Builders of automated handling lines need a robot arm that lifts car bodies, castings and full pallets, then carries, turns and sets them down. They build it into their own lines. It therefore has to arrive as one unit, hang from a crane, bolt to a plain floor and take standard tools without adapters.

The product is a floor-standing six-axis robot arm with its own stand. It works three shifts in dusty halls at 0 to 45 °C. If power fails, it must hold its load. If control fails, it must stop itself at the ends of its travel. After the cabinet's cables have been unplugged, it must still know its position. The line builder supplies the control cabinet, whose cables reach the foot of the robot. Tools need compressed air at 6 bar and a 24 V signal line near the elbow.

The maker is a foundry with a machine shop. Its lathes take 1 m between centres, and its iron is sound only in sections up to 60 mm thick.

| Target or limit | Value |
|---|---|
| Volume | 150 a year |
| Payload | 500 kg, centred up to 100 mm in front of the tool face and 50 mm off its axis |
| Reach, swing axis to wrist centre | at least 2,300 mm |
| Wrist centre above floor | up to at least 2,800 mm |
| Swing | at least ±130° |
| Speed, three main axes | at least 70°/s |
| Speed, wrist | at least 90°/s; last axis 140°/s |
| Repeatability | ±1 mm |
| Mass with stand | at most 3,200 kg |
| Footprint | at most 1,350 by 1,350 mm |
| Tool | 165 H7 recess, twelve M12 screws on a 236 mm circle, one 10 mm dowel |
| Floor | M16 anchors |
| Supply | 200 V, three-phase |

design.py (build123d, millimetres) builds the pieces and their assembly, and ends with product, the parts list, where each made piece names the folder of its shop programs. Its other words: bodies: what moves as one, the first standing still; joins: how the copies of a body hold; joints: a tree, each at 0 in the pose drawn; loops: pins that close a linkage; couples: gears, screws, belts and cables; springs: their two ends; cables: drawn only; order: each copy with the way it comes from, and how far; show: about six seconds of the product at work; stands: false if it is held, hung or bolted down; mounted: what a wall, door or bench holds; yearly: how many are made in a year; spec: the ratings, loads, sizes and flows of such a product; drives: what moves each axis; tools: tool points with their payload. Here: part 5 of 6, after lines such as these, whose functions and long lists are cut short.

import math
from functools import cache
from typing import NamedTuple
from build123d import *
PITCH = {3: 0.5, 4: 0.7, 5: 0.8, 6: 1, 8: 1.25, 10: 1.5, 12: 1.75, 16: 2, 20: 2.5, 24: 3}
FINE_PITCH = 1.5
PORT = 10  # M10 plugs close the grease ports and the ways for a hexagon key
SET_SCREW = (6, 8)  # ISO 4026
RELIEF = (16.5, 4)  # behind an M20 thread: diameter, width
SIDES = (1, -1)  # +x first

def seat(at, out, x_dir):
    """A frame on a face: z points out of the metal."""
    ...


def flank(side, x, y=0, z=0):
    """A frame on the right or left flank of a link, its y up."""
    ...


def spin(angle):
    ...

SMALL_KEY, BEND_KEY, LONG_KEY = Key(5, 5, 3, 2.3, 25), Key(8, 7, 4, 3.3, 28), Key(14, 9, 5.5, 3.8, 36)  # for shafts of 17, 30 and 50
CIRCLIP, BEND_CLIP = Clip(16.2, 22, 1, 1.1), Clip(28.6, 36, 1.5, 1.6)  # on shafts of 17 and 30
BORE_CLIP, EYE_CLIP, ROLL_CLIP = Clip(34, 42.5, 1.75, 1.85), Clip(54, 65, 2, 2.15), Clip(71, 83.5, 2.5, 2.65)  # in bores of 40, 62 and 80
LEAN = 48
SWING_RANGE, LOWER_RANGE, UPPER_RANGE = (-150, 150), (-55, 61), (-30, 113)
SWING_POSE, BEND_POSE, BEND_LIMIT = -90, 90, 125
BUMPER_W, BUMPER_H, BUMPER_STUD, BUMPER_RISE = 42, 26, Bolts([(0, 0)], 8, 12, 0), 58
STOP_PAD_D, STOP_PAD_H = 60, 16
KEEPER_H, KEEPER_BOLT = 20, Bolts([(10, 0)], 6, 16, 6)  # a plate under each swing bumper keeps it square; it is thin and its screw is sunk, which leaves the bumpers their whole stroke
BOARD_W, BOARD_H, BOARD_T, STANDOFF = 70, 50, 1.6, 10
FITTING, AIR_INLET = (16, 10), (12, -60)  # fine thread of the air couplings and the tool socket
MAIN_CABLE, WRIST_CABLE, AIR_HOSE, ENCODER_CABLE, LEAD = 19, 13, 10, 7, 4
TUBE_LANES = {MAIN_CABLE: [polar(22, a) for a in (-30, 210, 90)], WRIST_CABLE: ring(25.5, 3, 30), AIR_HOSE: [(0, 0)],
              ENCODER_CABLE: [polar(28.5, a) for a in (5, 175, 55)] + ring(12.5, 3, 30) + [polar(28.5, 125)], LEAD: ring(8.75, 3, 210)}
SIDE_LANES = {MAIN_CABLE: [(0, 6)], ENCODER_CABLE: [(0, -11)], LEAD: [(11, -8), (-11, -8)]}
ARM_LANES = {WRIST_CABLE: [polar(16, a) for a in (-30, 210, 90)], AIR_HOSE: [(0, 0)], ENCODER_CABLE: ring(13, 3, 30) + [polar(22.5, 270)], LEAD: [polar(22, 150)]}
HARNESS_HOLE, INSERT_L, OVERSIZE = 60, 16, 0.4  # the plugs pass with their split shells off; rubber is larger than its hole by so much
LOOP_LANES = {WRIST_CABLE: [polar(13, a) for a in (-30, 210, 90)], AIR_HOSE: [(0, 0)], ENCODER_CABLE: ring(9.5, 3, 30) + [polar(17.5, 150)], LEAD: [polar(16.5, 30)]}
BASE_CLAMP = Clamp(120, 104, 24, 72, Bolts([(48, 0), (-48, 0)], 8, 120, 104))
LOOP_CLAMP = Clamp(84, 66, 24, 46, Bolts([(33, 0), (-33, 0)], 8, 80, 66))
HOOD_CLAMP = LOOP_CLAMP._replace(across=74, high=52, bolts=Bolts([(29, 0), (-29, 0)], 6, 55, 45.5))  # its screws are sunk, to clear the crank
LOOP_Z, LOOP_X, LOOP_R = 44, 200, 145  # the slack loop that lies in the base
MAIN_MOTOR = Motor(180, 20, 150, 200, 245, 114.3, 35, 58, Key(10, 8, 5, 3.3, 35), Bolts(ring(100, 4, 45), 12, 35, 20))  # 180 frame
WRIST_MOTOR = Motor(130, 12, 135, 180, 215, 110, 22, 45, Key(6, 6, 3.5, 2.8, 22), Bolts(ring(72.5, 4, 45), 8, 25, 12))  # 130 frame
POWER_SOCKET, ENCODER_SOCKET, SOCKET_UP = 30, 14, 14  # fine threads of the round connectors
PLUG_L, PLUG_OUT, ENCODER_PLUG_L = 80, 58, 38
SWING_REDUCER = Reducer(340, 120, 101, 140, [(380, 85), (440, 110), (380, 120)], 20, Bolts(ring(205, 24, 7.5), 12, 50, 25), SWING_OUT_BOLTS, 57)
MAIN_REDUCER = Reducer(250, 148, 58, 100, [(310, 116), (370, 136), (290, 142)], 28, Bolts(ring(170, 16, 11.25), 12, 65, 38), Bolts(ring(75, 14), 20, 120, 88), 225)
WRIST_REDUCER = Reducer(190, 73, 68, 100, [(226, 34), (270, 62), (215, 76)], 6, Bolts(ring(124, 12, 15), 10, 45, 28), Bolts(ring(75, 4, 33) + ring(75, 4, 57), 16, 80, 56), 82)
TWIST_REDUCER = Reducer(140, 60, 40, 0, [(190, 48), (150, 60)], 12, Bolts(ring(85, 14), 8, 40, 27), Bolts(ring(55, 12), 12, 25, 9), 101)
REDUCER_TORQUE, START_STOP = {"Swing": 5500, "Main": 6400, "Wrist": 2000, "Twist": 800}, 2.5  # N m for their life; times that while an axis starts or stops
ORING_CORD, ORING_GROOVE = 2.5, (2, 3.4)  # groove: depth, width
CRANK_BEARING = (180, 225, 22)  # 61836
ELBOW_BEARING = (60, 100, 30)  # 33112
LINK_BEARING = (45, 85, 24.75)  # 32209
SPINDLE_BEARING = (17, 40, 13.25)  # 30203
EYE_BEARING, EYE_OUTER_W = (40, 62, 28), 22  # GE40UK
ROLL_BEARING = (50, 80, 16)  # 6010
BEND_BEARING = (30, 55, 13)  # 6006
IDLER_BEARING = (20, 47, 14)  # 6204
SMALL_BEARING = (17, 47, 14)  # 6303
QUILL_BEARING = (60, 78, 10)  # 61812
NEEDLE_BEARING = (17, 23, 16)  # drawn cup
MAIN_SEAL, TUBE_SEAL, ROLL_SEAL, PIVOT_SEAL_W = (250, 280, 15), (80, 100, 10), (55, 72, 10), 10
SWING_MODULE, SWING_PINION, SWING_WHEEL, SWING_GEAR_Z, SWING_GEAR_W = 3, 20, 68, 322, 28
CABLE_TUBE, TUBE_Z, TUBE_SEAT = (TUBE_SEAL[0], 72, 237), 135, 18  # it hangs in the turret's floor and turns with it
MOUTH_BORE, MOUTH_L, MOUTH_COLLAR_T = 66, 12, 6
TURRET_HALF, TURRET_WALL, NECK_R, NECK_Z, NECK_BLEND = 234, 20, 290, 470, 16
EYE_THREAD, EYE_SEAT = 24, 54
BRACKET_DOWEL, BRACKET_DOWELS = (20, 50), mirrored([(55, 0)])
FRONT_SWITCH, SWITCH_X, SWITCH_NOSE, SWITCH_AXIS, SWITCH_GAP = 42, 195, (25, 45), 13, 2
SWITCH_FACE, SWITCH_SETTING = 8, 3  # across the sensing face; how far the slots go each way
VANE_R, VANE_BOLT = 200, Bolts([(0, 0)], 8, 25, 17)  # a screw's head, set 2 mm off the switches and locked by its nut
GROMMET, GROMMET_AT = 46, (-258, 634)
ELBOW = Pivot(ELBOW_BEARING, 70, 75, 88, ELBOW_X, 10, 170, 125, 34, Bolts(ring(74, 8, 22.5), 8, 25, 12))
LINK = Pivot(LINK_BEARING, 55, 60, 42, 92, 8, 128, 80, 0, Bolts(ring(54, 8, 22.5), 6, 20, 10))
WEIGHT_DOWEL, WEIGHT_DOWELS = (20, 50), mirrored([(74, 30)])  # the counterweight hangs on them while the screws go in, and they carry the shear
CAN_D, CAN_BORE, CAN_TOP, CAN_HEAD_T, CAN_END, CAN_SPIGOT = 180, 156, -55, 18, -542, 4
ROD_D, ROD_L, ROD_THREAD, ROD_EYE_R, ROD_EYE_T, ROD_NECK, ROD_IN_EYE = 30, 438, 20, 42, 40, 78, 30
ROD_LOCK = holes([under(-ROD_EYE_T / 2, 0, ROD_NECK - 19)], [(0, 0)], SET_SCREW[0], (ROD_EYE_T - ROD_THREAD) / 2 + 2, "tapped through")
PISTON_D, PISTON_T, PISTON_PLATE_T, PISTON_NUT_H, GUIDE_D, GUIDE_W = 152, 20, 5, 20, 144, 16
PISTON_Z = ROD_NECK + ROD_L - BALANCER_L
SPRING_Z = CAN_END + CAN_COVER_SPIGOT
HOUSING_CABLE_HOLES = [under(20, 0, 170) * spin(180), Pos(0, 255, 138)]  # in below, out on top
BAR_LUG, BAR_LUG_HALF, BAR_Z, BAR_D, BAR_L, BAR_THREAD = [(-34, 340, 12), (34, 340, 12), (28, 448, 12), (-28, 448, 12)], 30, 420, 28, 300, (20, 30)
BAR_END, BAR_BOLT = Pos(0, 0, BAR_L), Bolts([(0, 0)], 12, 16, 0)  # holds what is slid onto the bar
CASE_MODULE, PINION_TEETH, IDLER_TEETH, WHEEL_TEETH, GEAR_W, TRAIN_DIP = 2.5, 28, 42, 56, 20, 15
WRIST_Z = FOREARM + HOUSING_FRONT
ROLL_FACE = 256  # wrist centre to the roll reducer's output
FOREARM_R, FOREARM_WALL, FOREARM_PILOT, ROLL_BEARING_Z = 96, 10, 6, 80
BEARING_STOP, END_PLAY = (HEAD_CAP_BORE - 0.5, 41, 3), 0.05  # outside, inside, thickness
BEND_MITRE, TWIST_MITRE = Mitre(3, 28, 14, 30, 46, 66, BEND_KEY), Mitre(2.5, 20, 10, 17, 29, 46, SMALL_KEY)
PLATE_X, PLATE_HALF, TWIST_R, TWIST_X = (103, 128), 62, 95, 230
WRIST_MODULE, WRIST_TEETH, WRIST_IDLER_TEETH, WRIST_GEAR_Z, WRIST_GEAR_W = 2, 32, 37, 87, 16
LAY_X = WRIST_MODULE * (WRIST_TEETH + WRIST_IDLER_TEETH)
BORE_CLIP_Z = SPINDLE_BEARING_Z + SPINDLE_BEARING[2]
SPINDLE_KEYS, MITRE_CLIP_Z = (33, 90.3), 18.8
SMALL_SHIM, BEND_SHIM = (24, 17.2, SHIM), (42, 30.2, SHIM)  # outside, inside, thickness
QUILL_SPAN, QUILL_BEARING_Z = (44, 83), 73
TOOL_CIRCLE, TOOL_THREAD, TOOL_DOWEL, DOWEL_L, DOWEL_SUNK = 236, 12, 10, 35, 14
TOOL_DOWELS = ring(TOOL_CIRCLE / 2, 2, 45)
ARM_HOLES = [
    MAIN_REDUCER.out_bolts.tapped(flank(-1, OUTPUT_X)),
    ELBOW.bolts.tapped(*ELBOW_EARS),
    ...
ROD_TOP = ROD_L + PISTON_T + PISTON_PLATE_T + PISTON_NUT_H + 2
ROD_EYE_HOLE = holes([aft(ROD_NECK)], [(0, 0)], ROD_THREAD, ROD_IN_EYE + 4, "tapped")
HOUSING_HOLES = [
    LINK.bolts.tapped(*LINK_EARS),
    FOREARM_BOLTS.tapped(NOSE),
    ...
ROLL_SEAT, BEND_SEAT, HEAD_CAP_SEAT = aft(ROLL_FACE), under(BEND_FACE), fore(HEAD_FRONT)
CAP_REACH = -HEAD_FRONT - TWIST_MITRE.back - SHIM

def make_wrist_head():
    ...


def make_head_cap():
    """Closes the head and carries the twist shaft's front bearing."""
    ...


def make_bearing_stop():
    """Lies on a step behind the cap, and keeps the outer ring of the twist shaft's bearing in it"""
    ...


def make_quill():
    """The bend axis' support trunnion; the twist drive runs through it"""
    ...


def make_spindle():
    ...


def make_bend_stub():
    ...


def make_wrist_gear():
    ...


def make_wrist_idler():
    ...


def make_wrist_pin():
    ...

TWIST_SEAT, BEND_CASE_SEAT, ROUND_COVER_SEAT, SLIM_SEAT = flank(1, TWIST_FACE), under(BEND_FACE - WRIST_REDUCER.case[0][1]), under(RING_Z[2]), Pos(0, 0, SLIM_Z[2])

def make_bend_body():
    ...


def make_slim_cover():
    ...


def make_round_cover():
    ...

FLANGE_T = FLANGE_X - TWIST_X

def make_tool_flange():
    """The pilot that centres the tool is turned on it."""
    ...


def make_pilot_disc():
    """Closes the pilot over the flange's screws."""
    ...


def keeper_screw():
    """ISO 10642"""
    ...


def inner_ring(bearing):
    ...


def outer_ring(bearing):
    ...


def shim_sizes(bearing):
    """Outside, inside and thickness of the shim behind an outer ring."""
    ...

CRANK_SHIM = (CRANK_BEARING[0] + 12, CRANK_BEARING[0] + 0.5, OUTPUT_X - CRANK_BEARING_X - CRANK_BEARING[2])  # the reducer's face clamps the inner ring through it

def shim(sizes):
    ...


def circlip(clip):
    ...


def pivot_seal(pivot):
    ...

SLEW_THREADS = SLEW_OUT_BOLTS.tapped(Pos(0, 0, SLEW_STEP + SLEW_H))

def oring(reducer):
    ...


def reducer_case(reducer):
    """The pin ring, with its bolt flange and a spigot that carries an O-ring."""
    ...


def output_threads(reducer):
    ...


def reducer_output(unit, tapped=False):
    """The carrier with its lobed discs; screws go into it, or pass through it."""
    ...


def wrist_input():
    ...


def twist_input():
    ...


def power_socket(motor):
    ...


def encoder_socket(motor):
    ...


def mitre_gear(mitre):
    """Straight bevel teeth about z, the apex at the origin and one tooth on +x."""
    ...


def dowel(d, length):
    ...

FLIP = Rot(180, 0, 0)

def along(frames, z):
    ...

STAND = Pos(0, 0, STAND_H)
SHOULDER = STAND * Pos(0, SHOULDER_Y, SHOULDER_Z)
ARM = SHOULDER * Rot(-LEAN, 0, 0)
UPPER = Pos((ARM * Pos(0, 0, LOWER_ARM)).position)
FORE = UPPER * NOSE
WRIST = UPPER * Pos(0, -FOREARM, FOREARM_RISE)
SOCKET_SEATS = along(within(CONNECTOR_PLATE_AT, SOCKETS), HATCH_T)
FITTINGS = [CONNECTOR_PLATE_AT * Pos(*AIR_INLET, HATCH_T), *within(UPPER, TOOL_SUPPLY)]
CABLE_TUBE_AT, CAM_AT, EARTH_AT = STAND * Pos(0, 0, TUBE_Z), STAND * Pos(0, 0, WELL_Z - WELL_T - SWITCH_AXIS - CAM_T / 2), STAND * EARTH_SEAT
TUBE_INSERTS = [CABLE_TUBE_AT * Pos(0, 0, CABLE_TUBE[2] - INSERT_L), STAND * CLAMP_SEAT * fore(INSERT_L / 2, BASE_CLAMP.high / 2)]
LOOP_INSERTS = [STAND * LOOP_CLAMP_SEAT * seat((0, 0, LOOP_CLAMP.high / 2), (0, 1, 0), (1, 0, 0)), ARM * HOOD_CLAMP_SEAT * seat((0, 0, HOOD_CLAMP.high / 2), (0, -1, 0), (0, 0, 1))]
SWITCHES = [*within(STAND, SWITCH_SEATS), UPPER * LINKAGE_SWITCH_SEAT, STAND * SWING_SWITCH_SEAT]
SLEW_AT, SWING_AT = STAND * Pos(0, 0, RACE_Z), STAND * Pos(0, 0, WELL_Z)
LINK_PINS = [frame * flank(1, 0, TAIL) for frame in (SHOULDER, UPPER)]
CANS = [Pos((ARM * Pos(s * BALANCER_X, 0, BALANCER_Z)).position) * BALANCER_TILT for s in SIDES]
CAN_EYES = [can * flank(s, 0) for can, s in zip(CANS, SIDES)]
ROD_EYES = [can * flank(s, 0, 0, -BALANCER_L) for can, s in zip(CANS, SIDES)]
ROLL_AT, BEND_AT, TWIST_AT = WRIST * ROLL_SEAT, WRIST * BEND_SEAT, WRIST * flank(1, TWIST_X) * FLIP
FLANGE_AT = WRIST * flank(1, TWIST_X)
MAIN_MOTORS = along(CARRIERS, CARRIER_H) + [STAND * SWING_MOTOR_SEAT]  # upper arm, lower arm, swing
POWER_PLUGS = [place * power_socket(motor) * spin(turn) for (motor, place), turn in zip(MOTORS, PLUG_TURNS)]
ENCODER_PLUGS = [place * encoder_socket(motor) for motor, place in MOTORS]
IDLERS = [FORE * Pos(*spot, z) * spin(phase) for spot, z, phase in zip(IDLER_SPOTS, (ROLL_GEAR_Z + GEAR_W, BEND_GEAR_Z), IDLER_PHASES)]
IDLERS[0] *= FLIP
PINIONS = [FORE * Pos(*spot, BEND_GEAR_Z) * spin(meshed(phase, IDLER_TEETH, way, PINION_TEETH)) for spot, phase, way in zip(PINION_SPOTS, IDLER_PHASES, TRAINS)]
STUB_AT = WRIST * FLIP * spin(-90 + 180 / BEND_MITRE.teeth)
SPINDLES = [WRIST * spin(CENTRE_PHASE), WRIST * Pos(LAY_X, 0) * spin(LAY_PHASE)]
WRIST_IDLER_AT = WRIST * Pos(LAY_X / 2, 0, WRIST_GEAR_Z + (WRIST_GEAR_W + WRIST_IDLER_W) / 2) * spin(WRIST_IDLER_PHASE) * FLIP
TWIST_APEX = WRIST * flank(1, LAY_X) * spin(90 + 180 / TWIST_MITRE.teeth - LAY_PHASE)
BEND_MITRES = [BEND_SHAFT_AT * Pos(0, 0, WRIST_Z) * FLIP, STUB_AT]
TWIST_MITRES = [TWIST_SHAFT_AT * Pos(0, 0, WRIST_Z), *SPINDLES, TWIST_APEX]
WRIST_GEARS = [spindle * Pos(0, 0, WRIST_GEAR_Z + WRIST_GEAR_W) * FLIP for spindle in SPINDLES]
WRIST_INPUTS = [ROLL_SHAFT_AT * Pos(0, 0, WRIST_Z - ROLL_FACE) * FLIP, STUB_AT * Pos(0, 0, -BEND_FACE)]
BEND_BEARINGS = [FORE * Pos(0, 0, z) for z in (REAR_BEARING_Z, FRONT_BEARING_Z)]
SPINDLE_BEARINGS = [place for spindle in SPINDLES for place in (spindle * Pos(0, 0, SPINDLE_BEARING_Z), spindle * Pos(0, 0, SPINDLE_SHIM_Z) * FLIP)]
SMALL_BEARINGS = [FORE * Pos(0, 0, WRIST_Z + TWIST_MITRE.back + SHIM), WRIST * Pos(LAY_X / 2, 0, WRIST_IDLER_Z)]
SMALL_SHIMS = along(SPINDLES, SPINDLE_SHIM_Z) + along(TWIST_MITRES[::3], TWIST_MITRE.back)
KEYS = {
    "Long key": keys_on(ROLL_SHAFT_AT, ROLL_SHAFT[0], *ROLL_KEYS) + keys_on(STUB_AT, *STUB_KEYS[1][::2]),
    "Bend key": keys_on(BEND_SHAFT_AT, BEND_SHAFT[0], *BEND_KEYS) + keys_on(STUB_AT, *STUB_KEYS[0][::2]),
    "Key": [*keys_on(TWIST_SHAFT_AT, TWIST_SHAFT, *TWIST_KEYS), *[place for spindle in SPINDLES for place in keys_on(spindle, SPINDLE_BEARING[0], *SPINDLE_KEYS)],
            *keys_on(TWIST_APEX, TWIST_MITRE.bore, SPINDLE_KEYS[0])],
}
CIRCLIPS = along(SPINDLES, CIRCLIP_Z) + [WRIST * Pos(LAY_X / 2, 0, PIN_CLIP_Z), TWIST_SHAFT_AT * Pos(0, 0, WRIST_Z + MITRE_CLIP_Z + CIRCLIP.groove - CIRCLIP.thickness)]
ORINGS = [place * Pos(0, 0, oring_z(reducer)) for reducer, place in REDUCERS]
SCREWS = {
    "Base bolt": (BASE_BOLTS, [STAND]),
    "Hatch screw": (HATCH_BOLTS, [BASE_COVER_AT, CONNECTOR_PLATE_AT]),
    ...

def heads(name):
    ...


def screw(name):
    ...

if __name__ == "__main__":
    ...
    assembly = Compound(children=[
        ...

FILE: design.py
        *[place * reducer_case(WRIST_REDUCER) for place in (ROLL_AT, BEND_AT)],  # Wrist reducer case
        *[place * reducer_output(WRIST_REDUCER) for place in (ROLL_AT, BEND_AT)],  # Wrist reducer output
        *[place * wrist_input() for place in WRIST_INPUTS],  # Wrist reducer input
        *[place * oring(WRIST_REDUCER) for place in ORINGS[3:5]],  # Wrist O-ring
        WRIST * make_wrist_head(),  # Wrist head-1
        WRIST * HEAD_CAP_SEAT * make_head_cap(),  # Head cap-1
        WRIST * HEAD_CAP_SEAT * Pos(0, 0, -CAP_REACH - BEARING_STOP[2] - END_PLAY) * make_bearing_stop(),  # Bearing stop-1
        WRIST * make_quill(),  # Quill-1
        WRIST * Pos(0, 0, QUILL_BEARING_Z) * inner_ring(QUILL_BEARING),  # Quill bearing inner-1
        WRIST * Pos(0, 0, QUILL_BEARING_Z) * outer_ring(QUILL_BEARING),  # Quill bearing outer-1
        STUB_AT * make_bend_stub(),  # Bend stub-1
        STUB_AT * Pos(0, 0, BEND_MITRE.back) * shim(BEND_SHIM),  # Bend shim-1
        *[place * mitre_gear(BEND_MITRE) for place in BEND_MITRES],  # Bend mitre gear
        *[place * mitre_gear(TWIST_MITRE) for place in TWIST_MITRES],  # Twist mitre gear
        *[place * make_spindle() for place in SPINDLES],  # Spindle
        *[place * inner_ring(SPINDLE_BEARING) for place in SPINDLE_BEARINGS],  # Spindle bearing inner
        *[place * outer_ring(SPINDLE_BEARING) for place in SPINDLE_BEARINGS],  # Spindle bearing outer
        *[place * shim(SMALL_SHIM) for place in SMALL_SHIMS],  # Small shim
        *[place * make_wrist_gear() for place in WRIST_GEARS],  # Wrist gear
        *[place * circlip(CIRCLIP) for place in CIRCLIPS],  # Circlip
        *[place * circlip(BORE_CLIP) for place in along(SPINDLES, BORE_CLIP_Z)],  # Bore circlip
        WRIST_IDLER_AT * make_wrist_idler(),  # Wrist idler-1
        WRIST * Pos(LAY_X / 2, 0) * make_wrist_pin(),  # Wrist pin-1
        *[place * inner_ring(SMALL_BEARING) for place in SMALL_BEARINGS],  # Small bearing inner
        *[place * outer_ring(SMALL_BEARING) for place in SMALL_BEARINGS],  # Small bearing outer
        WRIST * make_bend_body(),  # Bend body-1
        WRIST * ROUND_COVER_SEAT * make_round_cover(),  # Round cover-1
        WRIST * SLIM_SEAT * make_slim_cover(),  # Slim cover-1
        TWIST_AT * reducer_case(TWIST_REDUCER),  # Twist reducer case-1
        TWIST_AT * reducer_output(TWIST_REDUCER, tapped=True),  # Twist reducer output-1
        TWIST_APEX * Pos(0, 0, TWIST_X - LAY_X) * FLIP * twist_input(),  # Twist reducer input-1
        ORINGS[5] * oring(TWIST_REDUCER),  # Twist O-ring-1
        FLANGE_AT * make_tool_flange(),  # Tool flange-1
        FLANGE_AT * make_pilot_disc(),  # Pilot disc-1
        FLANGE_AT * Pos(*TOOL_DOWELS[0], FLANGE_T - DOWEL_SUNK) * dowel(TOOL_DOWEL, DOWEL_L),  # Tool dowel-1

        *[place * screw("Base bolt") for place in heads("Base bolt")],  # Base bolt
        *[place * screw("Hatch screw") for place in heads("Hatch screw")],  # Hatch screw
        *[place * screw("Socket screw") for place in heads("Socket screw")],  # Socket screw
        *[place * screw("Board screw") for place in heads("Board screw")],  # Board screw
        *[place * screw("Battery screw") for place in heads("Battery screw")],  # Battery screw
        *[place * screw("Earth screw") for place in heads("Earth screw")],  # Earth screw
        *[place * screw("Clamp screw") for place in heads("Clamp screw")],  # Clamp screw
        *[place * screw("Loop clamp screw") for place in heads("Loop clamp screw")],  # Loop clamp screw
        *[place * screw("Hood clamp screw") for place in heads("Hood clamp screw")],  # Hood clamp screw
        *[place * keeper_screw() for place in heads("Keeper screw")],  # Keeper screw
        *[place * screw("Bracket screw") for place in heads("Bracket screw")],  # Bracket screw
        *[place * screw("Inner race screw") for place in heads("Inner race screw")],  # Inner race screw
        *[place * screw("Outer race screw") for place in heads("Outer race screw")],  # Outer race screw
        *[place * screw("Swing output screw") for place in heads("Swing output screw")],  # Swing output screw
        *[place * screw("Swing case screw") for place in heads("Swing case screw")],  # Swing case screw
        *[place * screw("Carrier screw") for place in heads("Carrier screw")],  # Carrier screw
        *[place * screw("Main motor screw") for place in heads("Main motor screw")],  # Main motor screw
        *[place * screw("Switch screw") for place in heads("Switch screw")],  # Switch screw
        *[place * screw("Vane screw") for place in heads("Vane screw")],  # Vane screw
        *[place * screw("Lower arm screw") for place in heads("Lower arm screw")],  # Lower arm screw
        *[place * screw("Arm cover screw") for place in heads("Arm cover screw")],  # Arm cover screw
        *[place * screw("Elbow cap screw") for place in heads("Elbow cap screw")],  # Elbow cap screw
        *[place * screw("Crank screw") for place in heads("Crank screw")],  # Crank screw
        *[place * screw("Link cap screw") for place in heads("Link cap screw")],  # Link cap screw
        *[place * screw("Counterweight screw") for place in heads("Counterweight screw")],  # Counterweight screw
        *[place * screw("Right inner weight screw") for place in heads("Right inner weight screw")],  # Right inner weight screw
        *[place * screw("Left inner weight screw") for place in heads("Left inner weight screw")],  # Left inner weight screw
        *[place * screw("Right outer weight screw") for place in heads("Right outer weight screw")],  # Right outer weight screw
        *[place * screw("Left outer weight screw") for place in heads("Left outer weight screw")],  # Left outer weight screw
        *[place * screw("Can screw") for place in heads("Can screw")],  # Can screw
        *[place * screw("Can eye screw") for place in heads("Can eye screw")],  # Can eye screw
        *[place * screw("Pin flange screw") for place in heads("Pin flange screw")],  # Pin flange screw
        *[place * screw("Pin screw") for place in heads("Pin screw")],  # Pin screw
        *[place * screw("Bar screw") for place in heads("Bar screw")],  # Bar screw
        *[place * screw("Gear cover screw") for place in heads("Gear cover screw")],  # Gear cover screw
        *[place * screw("Forearm screw") for place in heads("Forearm screw")],  # Forearm screw
        *[place * screw("Wrist motor screw") for place in heads("Wrist motor screw")],  # Wrist motor screw
        *[place * screw("Wrist case screw") for place in heads("Wrist case screw")],  # Wrist case screw
        *[place * screw("Wrist output screw") for place in heads("Wrist output screw")],  # Wrist output screw
        *[place * screw("Head cap screw") for place in heads("Head cap screw")],  # Head cap screw
        *[place * screw("Round cover screw") for place in heads("Round cover screw")],  # Round cover screw
        *[place * screw("Slim cover screw") for place in heads("Slim cover screw")],  # Slim cover screw
        *[place * screw("Twist case screw") for place in heads("Twist case screw")],  # Twist case screw
        *[place * screw("Flange screw") for place in heads("Flange screw")],  # Flange screw
    ])


# ================================================================ the product: pieces
BLUE, CREAM, BLACK, STEEL = "#0a8fe6 paint", "#eeefdf paint", "#1c1c20 paint", "steel"
IRON, DUCTILE, MILD, S355, C45 = "cast iron", "ductile iron", "mild steel S235", "structural steel S355", "steel C45"
GEAR_STEEL, ALLOY, A356 = "case-hardening steel 16MnCr5", "alloy steel 42CrMo4", "aluminium A356"


def xyz(place):
    return [round(v, 4) for v in place.position]


def way(frame, direction=(0, 0, 1)):
    return [round(v, 6) for v in (frame * Pos(*direction)).position - frame.position]


def made(material, finish, *names):
    return {name: {"folder": name.lower().replace(" ", "_"), "material": material, "finish": finish} for name in names}


def unit(name, material, finish, grams):
    """A bought unit; grams gives each of its pieces with its mass."""
    return {piece: {"bought": name, "material": material, "finish": finish, "grams": mass} for piece, mass in grams.items()}


def bearing(piece, name, sizes, grams):
    return unit(f"{name} {sized(sizes)}", "bearing steel 100Cr6", STEEL, {f"{piece} inner": round(0.35 * grams), f"{piece} outer": round(0.65 * grams)})


def sized(sizes):
    return "x".join(f"{size:g}" for size in sizes)


def thread(male, d, place, start, end, pitch=None):
    return {"male": male, "d": d, "pitch": pitch or PITCH[d], "from": xyz(place * Pos(0, 0, start)), "to": xyz(place * Pos(0, 0, end))}


def tapped(*patterns):
    return [thread(False, p.d, place, 0, -p.depth, FINE_PITCH * (p.kind == "tapped fine")) for p in patterns for place in p.places]


def oring_name(reducer):
    return {"bought": f"ORING {reducer.case[-1][0] - 2 * ORING_CORD:g}x{ORING_CORD}"}


PIECES = {
    **made(MILD, CREAM, "Stand foot", "Stand leg", "Front rail", "Side rail", "Stand top"),
    **made(IRON, BLUE, "Base", "Motor carrier", "Gear case"),
    **made("cast steel", BLUE, "Counterweight"),  # the foundry pours iron to 60 thick and steel to 150
    **made(DUCTILE, BLUE, "Turret", "Lower arm", "Crank", "Link", "Elbow housing", "Forearm", "Wrist head", "Bend body"),
    **made(A356, BLUE, "Round cover", "Slim cover"),
    **made(MILD, BLUE, "Base cover", "Connector plate", "Arm cover", "Gear cover", "Cable bar", "Right inner weight", "Left inner weight", "Right outer weight", "Left outer weight"),
    **made(S355, BLUE, "Stop block", "Can", "Can head", "Can cover"),
    **made(C45, BLUE, "Elbow cap", "Link cap", "Can eye", "Rod eye", "Pin washer"),
    **made("aluminium 6061-T6", BLUE, "Head cap"),
    **made(S355, STEEL, "Cable tube", "Swing shim", "Swing cam", "Piston plate"),
    **made(C45, STEEL, "Crank hub", "Piston", "Idler pin", "Idler spacer", "Wrist pin", "Quill", "Tool flange", "Pilot disc"),
    **made(ALLOY, STEEL, "Elbow pin", "Link pin", "Balancer pin", "Roll shaft", "Bend shaft", "Bend shaft end", "Bend stub", "Spindle"),
    **made("hardened shaft steel", STEEL, "Twist shaft"),
    **made(ALLOY, "chrome", "Rod"),
    **made(GEAR_STEEL, STEEL, "Swing pinion", "Swing wheel", "Motor pinion", "Idler", "Roll wheel", "Bend wheel", "Wrist gear", "Wrist idler"),
    **made("phosphor bronze", "bronze", "Rod bush"),
    **made("acetal (POM)", "white plastic", "Guide ring", "Tube mouth"),
    **made("spring steel", "blackened steel", "Outer spring", "Inner spring"),
    **made("FR4", "green plastic", "Battery board"),
    **made(MILD, "blackened steel", "Bumper keeper", "Bearing stop"),
    **made(S355, BLUE, "Lifting bracket"),

    **unit("AC servo motor 200 V 5.5 kW 35 N m 3000 rpm, 24 V holding brake 72 N m, absolute encoder", STEEL, BLACK, {"Main stator": 14500, "Main rotor": 7500, "Main brake": 4500, "Main encoder": 600}),
    **unit("AC servo motor 200 V 2.4 kW 15 N m 3000 rpm, 24 V holding brake 20 N m, absolute encoder", STEEL, BLACK, {"Wrist stator": 6500, "Wrist rotor": 3000, "Wrist brake": 2000, "Wrist encoder": 400}),
    **unit(f"hollow cycloidal reducer 57:1, {REDUCER_TORQUE['Swing']} N m", STEEL, STEEL, {"Swing reducer case": 24000, "Swing reducer output": 62000, "Swing reducer input": 3700}),
    **unit(f"cycloidal reducer 225:1, {REDUCER_TORQUE['Main']} N m, keyed clamp hub", STEEL, STEEL, {"Main reducer case": 26000, "Main reducer output": 42000, "Main reducer input": 3300}),
    **unit(f"cycloidal reducer 82:1, {REDUCER_TORQUE['Wrist']} N m, bored input shaft", STEEL, STEEL, {"Wrist reducer case": 9000, "Wrist reducer output": 12500, "Wrist reducer input": 700}),
    **unit(f"cycloidal reducer 101:1, {REDUCER_TORQUE['Twist']} N m", STEEL, STEEL, {"Twist reducer case": 4200, "Twist reducer output": 6500, "Twist reducer input": 450}),
    **unit("sealed crossed roller slewing bearing 480x690x46, centred by its bore and a step", STEEL, BLUE, {"Slewing ring inner": 24000, "Slewing ring outer": 33000}),
    **bearing("Crank bearing", "sealed ball bearing 61836 C3", CRANK_BEARING, 2000),
    **bearing("Elbow bearing", "tapered roller bearing 33112", ELBOW_BEARING, 920),
    **bearing("Link bearing", "tapered roller bearing 32209", LINK_BEARING, 600),
    **bearing("Spindle bearing", "tapered roller bearing 30203", SPINDLE_BEARING, 80),
    **bearing("Eye bearing", "maintenance-free spherical plain bearing GE40UK-2RS", EYE_BEARING, 300),
    **bearing("Roll bearing", "sealed ball bearing 6010 C3", ROLL_BEARING, 260),
    **bearing("Bend bearing", "sealed ball bearing 6006 C4", BEND_BEARING, 120),
    **bearing("Quill bearing", "sealed ball bearing 61812 C3", QUILL_BEARING, 110),
    **bearing("Idler bearing", "ball bearing 6204 C3", IDLER_BEARING, 110),
    **bearing("Small bearing", "ball bearing 6303 C3", SMALL_BEARING, 115),
    **unit(f"sealed drawn cup needle bearing {sized(NEEDLE_BEARING)}, greased for life", "bearing steel 100Cr6", STEEL, {"Needle bearing": 16}),
    **unit("hardened mitre gear, module 3, 28 teeth, bore 30", STEEL, STEEL, {"Bend mitre gear": 410}),
    **unit("hardened mitre gear, module 2.5, 20 teeth, bore 17", STEEL, STEEL, {"Twist mitre gear": 140}),
    **unit("flexible double-disc servo coupling 22/17, 60 N m, keyed clamp hubs, 0.9 mm axial give", "aluminium 6061-T6", "aluminium", {"Coupling": 600}),
    **{name: {"bought": f"circlip {standard}x{clip.thickness:g}", "material": "spring steel", "finish": "blackened steel", "grams": grams, "flexible": True} for name, standard, clip, grams in (
        ("Circlip", "DIN 471 17", CIRCLIP, 1), ("Bend circlip", "DIN 471 30", BEND_CLIP, 3), ("Bore circlip", "DIN 472 40", BORE_CLIP, 5), ("Eye circlip", "DIN 472 62", EYE_CLIP, 11),
        ("Roll circlip", "DIN 472 80", ROLL_CLIP, 22))},
    **{name: {"bought": f"parallel key DIN 6885 A {sized((key.width, key.height, key.length))}", "material": STEEL, "finish": STEEL, "grams": grams} for name, key, grams in (
        ("Key", SMALL_KEY, 5), ("Bend key", BEND_KEY, 12), ("Long key", LONG_KEY, 33))},
    **{name: {"bought": f"laminated shim ring {sized(sizes)}", "material": STEEL, "finish": STEEL, "grams": grams} for name, sizes, grams in (
        ("Elbow shim", shim_sizes(ELBOW_BEARING), 13), ("Link shim", shim_sizes(LINK_BEARING), 11), ("Crank shim", CRANK_SHIM, 79), ("Bend shim", BEND_SHIM, 5), ("Small shim", SMALL_SHIM, 2))},
    **{name: {"bought": f"lip seal {sized(sizes)}", "material": "rubber NBR", "finish": "black rubber", "grams": grams} for name, sizes, grams in (
        ("Elbow seal", pivot_seal(ELBOW), 45), ("Link seal", pivot_seal(LINK), 40), ("Main seal", MAIN_SEAL, 250), ("Tube seal", TUBE_SEAL, 35), ("Roll seal", ROLL_SEAL, 22))},
    "Swing O-ring": oring_name(SWING_REDUCER), "Main O-ring": oring_name(MAIN_REDUCER),
    "Wrist O-ring": oring_name(WRIST_REDUCER), "Twist O-ring": oring_name(TWIST_REDUCER),
    **unit("urethane bumper 42x42x26 with M8 stud", "TPU", "#b8641c plastic", {"Bumper": 80}),
    **unit(f"urethane stop pad {STOP_PAD_D}x{STOP_PAD_H} with M8 stud", "TPU", "black plastic", {"Stop pad": 70}),
    **unit(f"slit multi-cable grommet {GROMMET}", "rubber CR", "black rubber", {"Grommet": 50}),
    **unit(f"slit multi-cable grommet {HARNESS_HOLE}", "rubber CR", "black rubber", {"Arm grommet": 42}),
    **unit(f"slit multi-cable grommet {LOOP_CLAMP.bore} with two lips, for nine lines", "rubber CR", "black rubber", {"Loop grommet": 45}),
    **unit(f"slit multi-cable grommet {CABLE_TUBE[1]}", "rubber CR", "black rubber", {"Tube grommet": 50}),
    **unit(f"two-part block clamp for a harness of {BASE_CLAMP.bore}", "PP", "black plastic", {"Harness clamp": 180}),
    **unit(f"two-part block clamp for a harness of {LOOP_CLAMP.bore}", "PP", "black plastic", {"Loop clamp": 80}),
    **unit(f"low two-part block clamp for a harness of {HOOD_CLAMP.bore}", "aluminium 6061-T6", "aluminium", {"Hood clamp": 130}),
    **unit("self-closing air coupling M16x1.5 for 10 mm hose, 10 bar", "brass C360", "zinc steel", {"Air coupling": 55}),
    **unit("keyed round socket M16x1.5, 12 poles, 24 V 2 A", "brass C360", "zinc steel", {"Tool socket": 45}),
    **unit("crimp ring terminal 10 mm2 M8", "copper", "zinc steel", {"Earth lug": 12}),
    **unit("all-metal lock nut ISO 7042 M20", STEEL, "zinc steel", {"Piston nut": 70}),
    **unit("eye bolt DIN 580 M24", STEEL, BLUE, {"Eye bolt": 870}),
    **unit("grease nipple DIN 71412 A M6", STEEL, "zinc steel", {"Grease nipple": 3}),
    **unit(f"inductive overrun switch 24 V, two channels, {SWITCH_FACE} mm face, 3 mm range", "PBT-GF30", "black plastic", {"Overrun switch": 90}),
    **unit("keyed elbow plug with a split shell, motor power and brake, 250 V 125 A peak", "aluminium A380", BLACK, {"Power plug": 260}),
    **unit("keyed encoder plug, 10 poles", "aluminium A380", BLACK, {"Encoder plug": 30}),
    **unit("keyed panel socket size 16B, three motors with brakes and earth, 250 V 125 A peak", "aluminium A380", "grey paint", {"Power socket": 320}),
    **unit("keyed panel socket size 16B, encoders, switches and tool signals, 108 poles", "aluminium A380", "grey paint", {"Encoder socket": 280}),
    **unit("lithium battery pack 3.6 V 8 Ah, not rechargeable, fused", "ABS", "black plastic", {"Battery pack": 110}),
    "Grease plug": {"bought": f"ISO4026 M{PORT}x{PORT}"},  # a socket plug with thread sealant
    "Set screw": {"bought": "ISO4026 M{}x{}".format(*SET_SCREW)},
    "Standoff": {"bought": f"STANDOFF M3x{STANDOFF}"},
    "Base washer": {"bought": "ISO7089 M20"},
    "Vane nut": {"bought": f"ISO4032 M{VANE_BOLT.size}"},
    "Tool dowel": {"bought": f"ISO2338 {TOOL_DOWEL}x{DOWEL_L}"},
    "Weight dowel": {"bought": f"ISO2338 {sized(WEIGHT_DOWEL)}"},
    **unit(f"hardened diamond locating pin {sized(WEIGHT_DOWEL)}, p6 shank", "steel", "steel", {"Diamond pin": 96}),
    "Bracket dowel": {"bought": f"ISO2338 {sized(BRACKET_DOWEL)}"},
    **{name: {"bought": f"ISO4762 M{bolts.size}x{bolts.length}"} for name, (bolts, _) in SCREWS.items() if bolts != KEEPER_BOLT},
    "Keeper screw": {"bought": f"ISO10642 M{KEEPER_BOLT.size}x{KEEPER_BOLT.length}"},
}

THREADS = {
    "Slewing ring outer": tapped(SLEW_THREADS),
    "Swing reducer output": tapped(output_threads(SWING_REDUCER)),
    "Twist reducer output": tapped(output_threads(TWIST_REDUCER)),
    **{name: [thread(True, BUMPER_STUD.size, Pos(), 0, -BUMPER_STUD.length)] for name in ("Bumper", "Stop pad")},
    **{name: [thread(True, FITTING[0], Pos(), 0, -FITTING[1], FINE_PITCH)] for name in ("Air coupling", "Tool socket")},
    "Eye bolt": [thread(True, EYE_THREAD, Pos(), 0, -36)],
    "Grease nipple": [thread(True, 6, Pos(), 0, -5)],
    "Power plug": [thread(False, POWER_SOCKET, Pos(), 0, SOCKET_UP + 2, FINE_PITCH)],
    "Encoder plug": [thread(False, ENCODER_SOCKET, Pos(), 0, SOCKET_UP + 1, 1)],
    **{f"{size} stator": [thread(True, POWER_SOCKET, power_socket(motor), 0, SOCKET_UP, FINE_PITCH)] for size, motor in (("Main", MAIN_MOTOR), ("Wrist", WRIST_MOTOR))},
    **{f"{size} encoder": [thread(True, ENCODER_SOCKET, encoder_socket(motor), 0, SOCKET_UP, 1)] for size, motor in (("Main", MAIN_MOTOR), ("Wrist", WRIST_MOTOR))},
    "Rod": [thread(True, ROD_THREAD, Pos(), -RELIEF[1], -ROD_IN_EYE), thread(True, ROD_THREAD, Pos(), ROD_L, ROD_TOP)],
    "Rod eye": tapped(ROD_EYE_HOLE, ROD_LOCK),
    "Piston nut": [thread(False, ROD_THREAD, Pos(), 0, PISTON_NUT_H)],
    "Cable bar": [thread(True, BAR_THREAD[0], Pos(), -RELIEF[1], -BAR_THREAD[1]), *tapped(BAR_BOLT.tapped(BAR_END))],
    "Elbow housing": tapped(*HOUSING_HOLES),
    "Lower arm": tapped(*ARM_HOLES),
}
PAINTED_OVER = ("Hatch screw", "Outer race screw", "Bracket screw", "Carrier screw", "Arm cover screw", "Elbow cap screw", "Link cap screw", "Counterweight screw", "Right inner weight screw",
                "Left inner weight screw", "Right outer weight screw", "Left outer weight screw", "Can screw", "Pin flange screw", "Pin screw", "Gear cover screw", "Forearm screw", "Wrist case screw",
                "Head cap screw", "Round cover screw", "Slim cover screw", "Main reducer case", "Wrist reducer case", "Wrist reducer output", "Twist reducer case")
for piece_name, its_threads in THREADS.items():
    PIECES[piece_name]["threads"] = its_threads
for piece_name in PAINTED_OVER:
    PIECES[piece_name]["finish"] = BLUE
for piece_name in ("Base bolt", "Main motor screw", "Wrist motor screw", "Bar screw", "Grease plug"):
    PIECES[piece_name]["finish"] = "zinc steel"


# ================================================================ the product: bodies and joins
def copies(name, *numbers):
    return [f"{name}-{n}" for n in numbers or (1,)]


def each(number, *names):
    return [f"{name}-{number}" for name in names]


def screws(name, *seats):
    """The screws of a set on these of its faces (1, 2, ...), or on all."""
    bolts, faces = SCREWS[name]
    count = len(bolts.spots)
    return [f"{name}-{(face - 1) * count + k + 1}" for face in seats or range(1, len(faces) + 1) for k in range(count)]


def motor_case(size, n):
    return each(n, f"{size} stator", f"{size} brake", f"{size} encoder")


def plugs(*numbers):
    return copies("Power plug", *numbers) + copies("Encoder plug", *numbers)


WEIGHTS = ("Right inner weight", "Left inner weight", "Right outer weight", "Left outer weight")
LINK_EAR = ("Link seal", "Link bearing outer", "Link shim", "Link cap")
BALANCER_PIN = ("Balancer pin", "Eye bearing inner", "Pin washer", "Pin screw")
BODIES = {
    "base": ["Base-1"],
    "turret": [
        *each(1, "Turret", "Slewing ring outer", "Swing reducer case", "Swing O-ring", "Cable tube", "Tube mouth", "Tube grommet", "Swing cam"), "Set screw-6",
        *[copy for n in (1, 2) for copy in each(n, "Eye bolt", "Overrun switch", "Grommet", "Main seal", "Main reducer case", "Main O-ring", "Motor carrier")],
        *[copy for n in (1, 2, 3) for copy in motor_case("Main", n)], *plugs(1, 2, 3), *copies("Grease plug", *range(1, 9), 13, 14, 15),
        *copies("Lifting bracket", 1, 2), *copies("Bracket dowel", 1, 2, 3, 4), *screws("Bracket screw"),
        *copies("Eye bolt", 3, 4), *copies("Bumper keeper", 3, 4), *screws("Keeper screw", 3, 4), *each(1, "Loop clamp", "Loop grommet"), *screws("Loop clamp screw"),
        *copies("Bumper", 3, 4, 5, 6), *copies("Stop pad", 1, 2, 3, 4), *each(3, *BALANCER_PIN), *each(4, *BALANCER_PIN), *screws("Pin flange screw", 3, 4),
        *screws("Outer race screw"), *screws("Swing case screw"), *screws("Carrier screw"), *screws("Main motor screw"), *screws("Switch screw", 1, 2)],
    "swing input": each(1, "Swing reducer input", "Swing wheel"),
    "swing rotor": ["Main rotor-3", "Swing pinion-1", "Set screw-3"],
    "lower rotor": each(2, "Main rotor", "Main reducer input"),
    "upper rotor": each(1, "Main rotor", "Main reducer input"),
    "lower arm": [
        *each(1, "Lower arm", "Arm cover", "Hood clamp", "Crank bearing outer"), *each(2, "Main reducer output", "Loop grommet"), *copies("Vane nut", 1, 2, 3), *screws("Vane screw"),
        *[copy for n in (1, 2) for copy in each(n, "Elbow seal", "Elbow bearing outer", "Elbow shim", "Elbow cap", "Grease nipple", *BALANCER_PIN)],
        *screws("Lower arm screw"), *screws("Hood clamp screw"), *screws("Arm cover screw"), *screws("Elbow cap screw"), *screws("Pin flange screw", 1, 2)],
    "crank": [
        *each(1, "Crank", "Crank hub", "Crank bearing inner", "Crank shim", "Main reducer output", "Counterweight", *WEIGHTS, "Weight dowel", "Diamond pin"),
        *each(1, *LINK_EAR), *each(2, *LINK_EAR), *copies("Grease nipple", 3, 4),
        *screws("Crank screw"), *screws("Link cap screw", 1, 2), *screws("Counterweight screw"), *[copy for name in WEIGHTS for copy in screws(f"{name} screw")]],
    "link": ["Link-1", "Bumper-7", *copies("Link pin", 1, 2), *copies("Link bearing inner", 1, 2, 3, 4)],
    **{f"{side} can": [*each(n, "Can", "Can head", "Can eye", "Can cover", "Rod bush", "Outer spring", "Inner spring", "Eye bearing outer", "Eye circlip"), *screws("Can screw", n), *screws("Can eye screw", n)]
       for n, side in ((1, "right"), (2, "left"))},
    **{f"{side} rod": [*each(n, "Rod", "Rod eye", "Piston", "Guide ring", "Piston plate", "Piston nut"), *each(n + 2, "Eye bearing outer", "Eye circlip"), f"Set screw-{n + 3}"]
       for n, side in ((1, "right"), (2, "left"))},
    "upper arm": [
        *each(1, "Elbow housing", "Elbow pin", "Cable bar", "Tool socket", "Gear case", "Gear cover", "Forearm", "Roll bearing outer", "Roll circlip", "Roll seal", "Bend bearing outer",
              "Wrist reducer case", "Wrist O-ring"), "Air coupling-2", "Overrun switch-3",
        *[copy for n in (1, 2) for copy in each(n, "Elbow bearing inner", "Idler pin", "Idler spacer", "Idler bearing inner")],
        *[copy for n in (1, 2, 3) for copy in motor_case("Wrist", n)], *plugs(4, 5, 6),
        *each(3, *LINK_EAR), *each(4, *LINK_EAR), *copies("Grease nipple", 5, 6, 10), *copies("Grease plug", 17, 18, 19, 20), *copies("Arm grommet", 1, 2),
        *screws("Link cap screw", 3, 4), *screws("Gear cover screw"), *screws("Forearm screw"), *screws("Wrist motor screw"), *screws("Wrist case screw", 1), *screws("Switch screw", 3), *screws("Bar screw")],
    "roll rotor": each(1, "Wrist rotor", "Motor pinion", "Set screw"),
    "roll idler": each(1, "Idler", "Idler bearing outer"),
    "roll shaft": [*each(1, "Roll shaft", "Roll wheel", "Roll bearing inner", "Wrist reducer input"), *copies("Long key", 1, 2)],
    "bend rotor": each(2, "Wrist rotor", "Motor pinion", "Set screw"),
    "bend idler": each(2, "Idler", "Idler bearing outer"),
    "bend wheel": ["Bend wheel-1"],
    "bend shaft": [*each(1, "Bend shaft", "Bend shaft end", "Bend circlip", "Bend mitre gear"), "Needle bearing-3", *[copy for n in (1, 2) for copy in each(n, "Bend bearing inner", "Needle bearing", "Bend key")]],
    "bend stub": [*each(1, "Bend stub", "Bend shim"), *each(2, "Bend mitre gear", "Wrist reducer input"), *each(3, "Bend key", "Long key")],
    "twist shaft": [*each(1, "Twist shaft", "Coupling", "Twist mitre gear", "Small bearing inner"), *each(3, "Wrist rotor", "Small shim"), "Circlip-4", *copies("Key", 1, 2)],
    "centre gear": ["Wrist gear-1"],
    "centre spindle": [*each(1, "Spindle", "Small shim", "Circlip"), "Twist mitre gear-2", *copies("Spindle bearing inner", 1, 2), *copies("Key", 3, 4)],
    "wrist idler": ["Wrist idler-1", "Small bearing outer-2"],
    "lay spindle": [*each(2, "Spindle", "Small shim", "Wrist gear", "Circlip"), "Twist mitre gear-3", *copies("Spindle bearing inner", 3, 4), *copies("Key", 5, 6)],
    "twist mitre": ["Twist mitre gear-4"],
    "twist input": ["Twist reducer input-1", "Small shim-4", "Key-7"],
    "wrist head": [
        *each(1, "Wrist head", "Head cap", "Bearing stop", "Small bearing outer", "Quill", "Quill bearing inner", "Bore circlip"), *copies("Wrist reducer output", 1, 2), "Bend bearing outer-2",
        *copies("Spindle bearing outer", 1, 2), *copies("Grease plug", 21, 22), *screws("Wrist output screw"), *screws("Head cap screw")],
    "bend body": [
        *each(1, "Bend body", "Round cover", "Slim cover", "Quill bearing outer", "Wrist pin", "Twist reducer case", "Twist O-ring"),
        *each(2, "Wrist reducer case", "Wrist O-ring", "Bore circlip", "Small bearing inner"), *copies("Spindle bearing outer", 3, 4), "Circlip-3",
        *copies("Grease nipple", 7, 8, 9), *copies("Grease plug", 9, 10, 11, 12, 23, 24),
        *screws("Wrist case screw", 2), *screws("Round cover screw"), *screws("Slim cover screw"), *screws("Twist case screw")],
    "flange": [*each(1, "Tool flange", "Pilot disc", "Tool dowel", "Twist reducer output"), *screws("Flange screw")],
}

WELDS = [
    *[(f"Stand leg-{n}", other) for n in (1, 2, 3, 4) for other in (f"Stand foot-{n}", "Stand top-1", f"Front rail-{1 + (n > 2)}", f"Side rail-{1 + (n in (2, 3))}")],
    *[(f"{rail}-{n}", "Stand top-1") for rail in ("Front rail", "Side rail") for n in (1, 2)],
    *[each(n, "Can head", "Can") for n in (1, 2)],
]
# Of each ball bearing one ring is pressed and the other slides; only the bend shaft's front bearing, which locates it, is tight on both. Shims set the tapered ones
PRESS_FITS = [
    each(1, "Stop block", "Base"), each(1, "Tube seal", "Base"), *[(standoff, "Connector plate-1") for standoff in copies("Standoff", 1, 2, 3, 4)],
    each(1, "Cable tube", "Turret"), each(1, "Tube mouth", "Cable tube"), each(1, "Tube grommet", "Cable tube"), ("Tube grommet-2", "Harness clamp-1"),
    each(1, "Swing wheel", "Swing reducer input"), each(1, "Loop grommet", "Loop clamp"), ("Loop grommet-2", "Hood clamp-1"),
    each(1, "Crank bearing inner", "Crank hub"), each(1, "Elbow pin", "Elbow housing"), each(1, "Weight dowel", "Counterweight"), each(1, "Diamond pin", "Counterweight"),
    *[pair for n in (1, 2, 3, 4) for pair in ((f"Link bearing inner-{n}", f"Link pin-{(n + 1) // 2}"), (f"Spindle bearing inner-{n}", f"Spindle-{(n + 1) // 2}"))],
    *[(f"Bracket dowel-{n}", f"Lifting bracket-{(n + 1) // 2}") for n in (1, 2, 3, 4)],
    *[pair for n in (1, 2) for pair in (
        (f"Main seal-{n}", "Turret-1"), (f"Grommet-{n}", "Turret-1"),
        (f"Elbow bearing inner-{n}", "Elbow pin-1"), (f"Link pin-{n}", "Link-1"), each(n, "Rod bush", "Can cover"),
        (f"Elbow seal-{n}", "Lower arm-1"), (f"Link seal-{n}", "Crank-1"), (f"Link seal-{n + 2}", "Elbow housing-1"), (f"Arm grommet-{n}", "Elbow housing-1"),
        each(n, "Eye bearing outer", "Can eye"), (f"Eye bearing outer-{n + 2}", f"Rod eye-{n}"),
        each(n, "Idler bearing outer", "Idler"), (f"Idler pin-{n}", "Gear case-1"),
        (f"Elbow bearing outer-{n}", "Lower arm-1"), (f"Link bearing outer-{n}", "Crank-1"), (f"Link bearing outer-{n + 2}", "Elbow housing-1"),
        (f"Spindle bearing outer-{n}", "Quill-1"), (f"Spindle bearing outer-{n + 2}", "Bend body-1"), (f"Twist mitre gear-{n + 1}", f"Spindle-{n}"))],
    each(1, "Roll wheel", "Roll shaft"), each(1, "Roll bearing inner", "Roll shaft"), each(1, "Roll seal", "Forearm"),
    *[(f"{name}-{n}", shaft) for name in ("Bend bearing inner", "Needle bearing") for n, shaft in ((1, "Bend shaft-1"), (2, "Bend shaft end-1"))], ("Needle bearing-3", "Bend shaft-1"), each(1, "Bend shaft end", "Bend shaft"),
    each(1, "Bend mitre gear", "Bend shaft end"), ("Bend bearing outer-2", "Wrist head-1"), ("Bend mitre gear-2", "Bend stub-1"), ("Wrist reducer input-2", "Bend stub-1"),
    each(1, "Twist mitre gear", "Twist shaft"), each(1, "Small bearing inner", "Twist shaft"), each(1, "Quill", "Wrist head"), each(1, "Quill bearing inner", "Quill"),
    each(2, "Wrist gear", "Spindle"), each(1, "Wrist pin", "Bend body"), ("Small bearing outer-2", "Wrist idler-1"),
    each(1, "Pilot disc", "Tool flange"), each(1, "Tool dowel", "Tool flange"),
    # Each O-ring is stretched into its groove and squeezed by a fifth in the bore round it
    *[each(n, f"{size} O-ring", f"{size} reducer case") for size, n in (("Swing", 1), ("Main", 1), ("Main", 2), ("Wrist", 1), ("Wrist", 2), ("Twist", 1))],
]
CLAMP_HUBS = [*[each(n, "Main reducer input", "Main rotor") for n in (1, 2)], ("Coupling-1", "Wrist rotor-3"), each(1, "Coupling", "Twist shaft")]
JOINS = [[*pair, how] for how, pairs in (("weld", WELDS), ("press", PRESS_FITS), ("clamp", CLAMP_HUBS)) for pair in pairs]


# ================================================================ the product: motion
def hinge(name, on, moves, frame, **more):
    return {"name": name, "type": "hinge", "on": on, "moves": moves, "at": xyz(frame), "axis": way(frame), **more}


def runs(body, on, frame):
    """A shaft or gear on its bearings."""
    return hinge(body, on, body, frame)


def geared(follows, drive, ratio, *between, **more):
    return {"follows": follows, "drive": drive, "ratio": ratio, "between": list(between), **more}


def others_held(joint):
    return {axis: 0 for axis in AXES if axis != joint}


AXES, ACROSS = ("swing", "lower", "upper", "roll", "bend", "twist"), flank(1, 0)
JOINTS = [
    hinge("swing", "base", "turret", SLEW_AT, range=[a - SWING_POSE for a in SWING_RANGE]),
    hinge("lower", "turret", "lower arm", SHOULDER * ACROSS, range=[a + LEAN for a in LOWER_RANGE]),
    # The crank reaches the ends of its range only with the lower arm leaning the same way: the controller keeps the two 35 to 150 degrees apart, and past that a switch and the link's bumper do
    hinge("upper", "turret", "crank", SHOULDER * ACROSS, range=list(UPPER_RANGE), after={"lower": LEAN + sum(UPPER_RANGE) / 2}),
    hinge("elbow", "lower arm", "upper arm", UPPER * ACROSS),
    hinge("link foot", "crank", "link", LINK_PINS[0]),
    hinge("roll", "upper arm", "wrist head", FORE * Pos(0, 0, WRIST_Z - ROLL_FACE), range=[-360, 360], after=others_held("roll")),
    hinge("bend", "wrist head", "bend body", WRIST, range=[-BEND_LIMIT - BEND_POSE, BEND_LIMIT - BEND_POSE], after=others_held("bend")),
    hinge("twist", "bend body", "flange", FLANGE_AT, range=[-360, 360], after=others_held("twist")),
    *[joint for side, can, eye_at in zip(("right", "left"), CANS, CAN_EYES) for joint in (
        hinge(f"{side} can", "lower arm", f"{side} can", eye_at),
        hinge(f"{side} rod", f"{side} can", f"{side} rod", can * Pos(0, 0, CAN_END), type="slide"))],
    runs("swing input", "turret", SWING_AT), runs("swing rotor", "turret", MAIN_MOTORS[2]),
    runs("lower rotor", "turret", MAIN_MOTORS[1] * FLIP), runs("upper rotor", "turret", MAIN_MOTORS[0]),
    runs("roll shaft", "upper arm", FORE * Pos(0, 0, ROLL_BEARING_Z)), runs("roll idler", "upper arm", IDLERS[0] * FLIP), runs("roll rotor", "upper arm", PINIONS[0]),
    runs("bend wheel", "upper arm", BEND_BEARINGS[0]), runs("bend idler", "upper arm", IDLERS[1]), runs("bend rotor", "upper arm", PINIONS[1]),
    runs("bend shaft", "wrist head", BEND_BEARINGS[1]), runs("bend stub", "wrist head", BEND_AT),
    runs("twist shaft", "wrist head", SMALL_BEARINGS[0]), runs("centre spindle", "wrist head", SPINDLE_BEARINGS[0]), runs("centre gear", "bend body", WRIST * Pos(0, 0, WRIST_GEAR_Z)),
    runs("wrist idler", "bend body", SMALL_BEARINGS[1]), runs("lay spindle", "bend body", SPINDLE_BEARINGS[2]), runs("twist mitre", "bend body", TWIST_APEX * Pos(0, 0, SPINDLE_KEYS[0])),
    runs("twist input", "flange", FLANGE_AT),
]
LOOPS = [
    {"between": ["link", "upper arm"], "at": xyz(LINK_PINS[1]), "axis": way(ACROSS)},
    *[{"between": [f"{side} rod", "turret"], "at": xyz(eye_at), "axis": way(ACROSS)} for side, eye_at in zip(("right", "left"), ROD_EYES)],
    # These three are no bearings: each gear is keyed tight on its shaft and never turns on it. The shaft runs in the next link, so a motor must turn with that joint too
    {"between": ["bend wheel", "bend shaft"], "at": xyz(KEYS["Bend key"][0]), "axis": way(FORE)},
    {"between": ["twist mitre", "twist input"], "at": xyz(KEYS["Key"][6]), "axis": way(FLANGE_AT)},
    {"between": ["centre gear", "centre spindle"], "at": xyz(KEYS["Key"][3]), "axis": way(WRIST)},
]
COUPLES = [
    geared("swing input", "swing", -SWING_REDUCER.ratio, *each(1, "Swing reducer input", "Swing reducer output"), unit=True),
    geared("swing rotor", "swing input", -SWING_WHEEL / SWING_PINION, *each(1, "Swing pinion", "Swing wheel")),
    geared("lower rotor", "lower", MAIN_REDUCER.ratio, *each(2, "Main reducer input", "Main reducer output"), unit=True),
    geared("upper rotor", "upper", MAIN_REDUCER.ratio, *each(1, "Main reducer input", "Main reducer output"), unit=True),
    geared("roll shaft", "roll", WRIST_REDUCER.ratio, *each(1, "Wrist reducer input", "Wrist reducer output"), unit=True),
    geared("bend stub", "bend", WRIST_REDUCER.ratio - 1, *each(2, "Wrist reducer input", "Wrist reducer case"), unit=True),
    geared("bend shaft", "bend stub", 1, *copies("Bend mitre gear", 1, 2)),
    *[couple for n, axis, wheel in ((1, "roll", "roll shaft"), (2, "bend", "bend wheel")) for couple in (
        geared(f"{axis} idler", wheel, -WHEEL_TEETH / IDLER_TEETH, f"Idler-{n}", f"{axis.title()} wheel-1"),
        geared(f"{axis} rotor", f"{axis} idler", -IDLER_TEETH / PINION_TEETH, *each(n, "Motor pinion", "Idler")))],
    geared("twist input", "twist", TWIST_REDUCER.ratio - 1, *each(1, "Twist reducer input", "Twist reducer output"), unit=True),
    geared("lay spindle", "twist mitre", -1, *copies("Twist mitre gear", 3, 4)),
    geared("wrist idler", "lay spindle", -WRIST_TEETH / WRIST_IDLER_TEETH, "Wrist idler-1", "Wrist gear-2"),
    geared("centre gear", "wrist idler", -WRIST_IDLER_TEETH / WRIST_TEETH, "Wrist gear-1", "Wrist idler-1"),
    geared("twist shaft", "centre spindle", -1, *copies("Twist mitre gear", 1, 2)),
]
SPRINGS = [{"copy": copy, "from": [f"{side} can", xyz(can * Pos(0, 0, SPRING_Z))], "to": [f"{side} rod", xyz(can * Pos(0, 0, PISTON_Z))]}
           for n, side, can in zip((1, 2), ("right", "left"), CANS) for copy in each(n, "Outer spring", "Inner spring")]

MAIN_TORQUE, WRIST_TORQUE, EFFICIENCY = (35, 87), (15, 42), 0.81  # rated and peak N m at the motor


def drive(joint, size, n, torque, reducer, ratio, speed, **more):
    """Each amplifier's current is limited to what its reducer bears."""
    rated, peak = (round(min(t * ratio * EFFICIENCY, times * REDUCER_TORQUE[reducer])) for t, times in zip(torque, (1, START_STOP)))
    return {"joint": joint, "by": each(n, f"{size} stator", f"{size} rotor"), "rated": rated, "peak": peak, "speed": speed, "brake": True, **more}


CASE_RATIO = WHEEL_TEETH / PINION_TEETH
DRIVES = [
    drive("swing", "Main", 3, MAIN_TORQUE, "Swing", SWING_REDUCER.ratio * SWING_WHEEL / SWING_PINION, 80),
    drive("lower", "Main", 2, MAIN_TORQUE, "Main", MAIN_REDUCER.ratio, 80),
    drive("upper", "Main", 1, MAIN_TORQUE, "Main", MAIN_REDUCER.ratio, 80),
    drive("roll", "Wrist", 1, WRIST_TORQUE, "Wrist", CASE_RATIO * WRIST_REDUCER.ratio, 100),
    drive("bend", "Wrist", 2, WRIST_TORQUE, "Wrist", CASE_RATIO * (WRIST_REDUCER.ratio - 1), 100, **{"with": "roll"}),
    drive("twist", "Wrist", 3, WRIST_TORQUE, "Twist", TWIST_REDUCER.ratio, 160, **{"with": "bend"}),  # and with the roll too
]

# ================================================================ the product: harness
# The cabinet is left out, with its breaker and fuses; its cables end at the three sockets in the connector plate.
# Rail            source                        volts          amperes        loads and cable
# motor power     one amplifier an axis         200 V, 3 phase 42 (110 peak)  swing, lower and upper arm motors: 4 x 10 mm2 each, from the first power socket
#                                                              19 (56 peak)   roll, bend and twist motors: 4 x 4 mm2 each, from the second power socket
# brakes          brake board, after contactor  24 V           1 and 0.5      six spring brakes: one pair in each motor's power cable
# encoders        servo control board           5 V            0.3 each       six absolute encoders: a screened cable each, from the encoder socket
# backup          battery pack                  3.6 V          0.001          through the battery board's diodes to the encoder socket, and on to all six encoders
# overrun         safety unit, two channels     24 V           0.02 each      four overrun switches (swing, lower arm twice, linkage): a lead each, from the encoder socket
# tool            cabinet's output board        24 V           2              a gripper's valves and sensors: twelve cores from the encoder socket to the tool socket
# air             works supply                  6 bar                         a 10 mm hose from the coupling in the connector plate to the one on the elbow housing
# earth           cabinet's earth bar                                         10 mm2 to the base's earth screw; the fourth core of each power cable to its motor's frame
# The stop buttons and the overrun switches open the cabinet's contactors, which cuts all six amplifiers and drops the brakes.
# All cables are torsion-rated for 180 degrees a metre and insulated for 105 C. Between the clamp in the base and the grommet at the top of the cable tube
# 1.2 m of harness is free; it is laid straight at the middle of the swing, so it twists 125 degrees a metre at most.
X, Y, Z = Vector(1, 0, 0), Vector(0, 1, 0), Vector(0, 0, 1)


def via(body, frame, spot, heading):
    return [body, xyz(frame * Pos(*spot)), way(frame, Vector(heading).normalized())]


def cable(d, *stations, finish="black rubber"):
    return {"d": d, "finish": finish, "through": list(stations)}


def slack(at, heading, share):
    """A frame in the base's loop; share is how much of the harness' twist lies beyond it."""
    return STAND * seat(at, heading, (0, 0, 1)) * spin(-SWING_POSE * share)


SLACK_LOOP = [slack((LOOP_X, 2 * LOOP_R, LOOP_Z + 10), X, 0.7), slack((LOOP_X + LOOP_R, LOOP_R, LOOP_Z), -Y, 0.5), slack((LOOP_X, 0, LOOP_Z), -X, 0.35),
              slack((TUBE_Z - MOUTH_COLLAR_T - LOOP_Z, 0, LOOP_Z), -X, 0.25), CABLE_TUBE_AT * Pos(0, 0, -MOUTH_COLLAR_T) * spin(-SWING_POSE * 0.15)]


def riser(start, d, n):
    """From the connector plate through the clamp, round the slack loop, and in its lane up the cable tube into the turret."""
    lane = TUBE_LANES[d][n]
    return [start, *[via("base", TUBE_INSERTS[1], (*lane, z), Z) for z in (-20, INSERT_L + 10)], *[via("base", frame, (*lane, 0), Z) for frame in SLACK_LOOP],
            *[via("turret", TUBE_INSERTS[0], (*lane, z), Z) for z in (-5, INSERT_L + 15)]]


def pin(socket, x, y=0):
    return via("base", SOCKET_SEATS[socket], (x, y, -14), -Z)


def into_power_plug(n):
    return via("turret" if n < 3 else "upper arm", POWER_PLUGS[n], (PLUG_L, 0, PLUG_OUT), -X)


def into_encoder_plug(n):
    return via("turret" if n < 3 else "upper arm", ENCODER_PLUGS[n], (0, 0, ENCODER_PLUG_L), -Z)


def bundle(frame, at, heading, across=X):
    """A frame for the lanes of lines that run together, against its z."""
    back = -Vector(heading).normalized()
    return frame * seat(at, back, Vector(across) - back * back.dot(Vector(across)))


# All lines leave the cable tube low, under the sweep of the link's boss. Each point of a run has its heading.
TO_THE_WALL = [((112, -36, 544), (1, -0.35, 0.45)), ((168, -100, 571), (0.05, -1, 0.25)), ((147, -202, 606), (0.05, -1, 0.45)), ((173, -246, 626), (1, -0.72, 0.37))]
TO_THE_CLAMP = [bundle(STAND, (8, 48, 454), (0.1, 1, 0.5)), bundle(STAND, (-26, 128, 464), (-1, 0.75, -0.1), (1, 0.5, 1)), bundle(STAND, (-114, 124, 476), (-1, -1, 0.2), Z)]
# Between the loop clamp and the hood clamp nine lines hang free in the chin, outside the fence, each 680 long at least.
# With the lower arm right forward they need 660; right back they bend to 50; the crank passes them by 15.
SHOULDER_LOOP = [bundle(STAND, *point) for point in (
    ((-119, -166, 469), (0.15, -1, 0.2)), ((-96, -325, 567), (0, -1, 1)), ((-97, -424, 640), (0, -0.8, 1)), ((-97, -433, 711), (0, 0.55, 1)), ((-97, -374, 743), Y))]
IN_THE_LEG = [bundle(ARM, *point) for point in (((-90, 156, 96), (0, -0.9, 1)), ((-89, 60, 198), (0, -0.6, 1)), ((-89, 20, 300), (0.03, -0.1, 1)))]


def through_grommet(side, lane):
    (u, v), (y, z) = lane, GROMMET_AT
    run = [bundle(STAND, (side * at[0], *at[1:]), (side * out, on, up), (-on, side * out, 0)) for at, (out, on, up) in TO_THE_WALL]
    return [*[via("turret", frame, (u, -v, 0), -Z) for frame in run],
            *[via("turret", STAND, (side * x, y + side * u, z + v), side * X) for x in (TURRET_HALF - TURRET_WALL, TURRET_HALF + 7)]]


def up_the_arm(d, n, out=True):
    """Through the shoulder's loop into the lower arm, up inside it, round the elbow into the housing's tail, and out at its top."""
    lane, (dx, dy), (low, high) = LOOP_LANES[d][n], ARM_LANES[d][n], (place.position for place in HOUSING_CABLE_HOLES)
    clamp, hood = ([grip * Pos(0, 0, z) for z in (INSERT_L, -INSERT_L)] for grip in LOOP_INSERTS)
    return [*[via(body, frame, (*lane, 0), -Z) for body, frames in (("turret", TO_THE_CLAMP + clamp + SHOULDER_LOOP), ("lower arm", hood + IN_THE_LEG)) for frame in frames],
            via("lower arm", ARM, (dx - 64, -dy, 475), (0.15, -0.1, 1)), via("lower arm", ARM, (dx, -dy - 30, 780), Z), via("lower arm", ARM, (dx, 70 - dy, 905), (0, 1, 0.4)),
            *[via("upper arm", UPPER, (dx, at.Y + dy, at.Z + dz), Z) for at, dz in ((low, -40), (low, 5), (high, -3), (high, 30))[:2 + 2 * out]]]


def into_switch(n):
    return via(("turret", "turret", "upper arm", "base")[n], SWITCHES[n], (-SWITCH_NOSE[0], 0, SWITCH_AXIS), X)


def at_fitting(n, heading):
    return via("upper arm" if n else "base", FITTINGS[n], (0, 0, -FITTING[1]), heading)

CABLES = [
    *[cable(MAIN_CABLE, *riser(pin(0, 22 * (n - 1)), MAIN_CABLE, n), *through_grommet(s, *SIDE_LANES[MAIN_CABLE]), into_power_plug(n)) for n, s in enumerate(SIDES)],
    cable(MAIN_CABLE, *riser(pin(0, 22), MAIN_CABLE, 2), via("turret", STAND, (48, 50, 472), (1, 0.2, 0.5)), via("turret", STAND, (94, 40, 492), (1, -0.7, 0.35)), into_power_plug(2)),
    *[cable(ENCODER_CABLE, *riser(pin(2, 9 * n - 35), ENCODER_CABLE, n), *through_grommet(s, *SIDE_LANES[ENCODER_CABLE]), via("turret", SHOULDER, (s * 440, 20, -215), s * X),
            into_encoder_plug(n), finish="grey rubber") for n, s in enumerate(SIDES)],
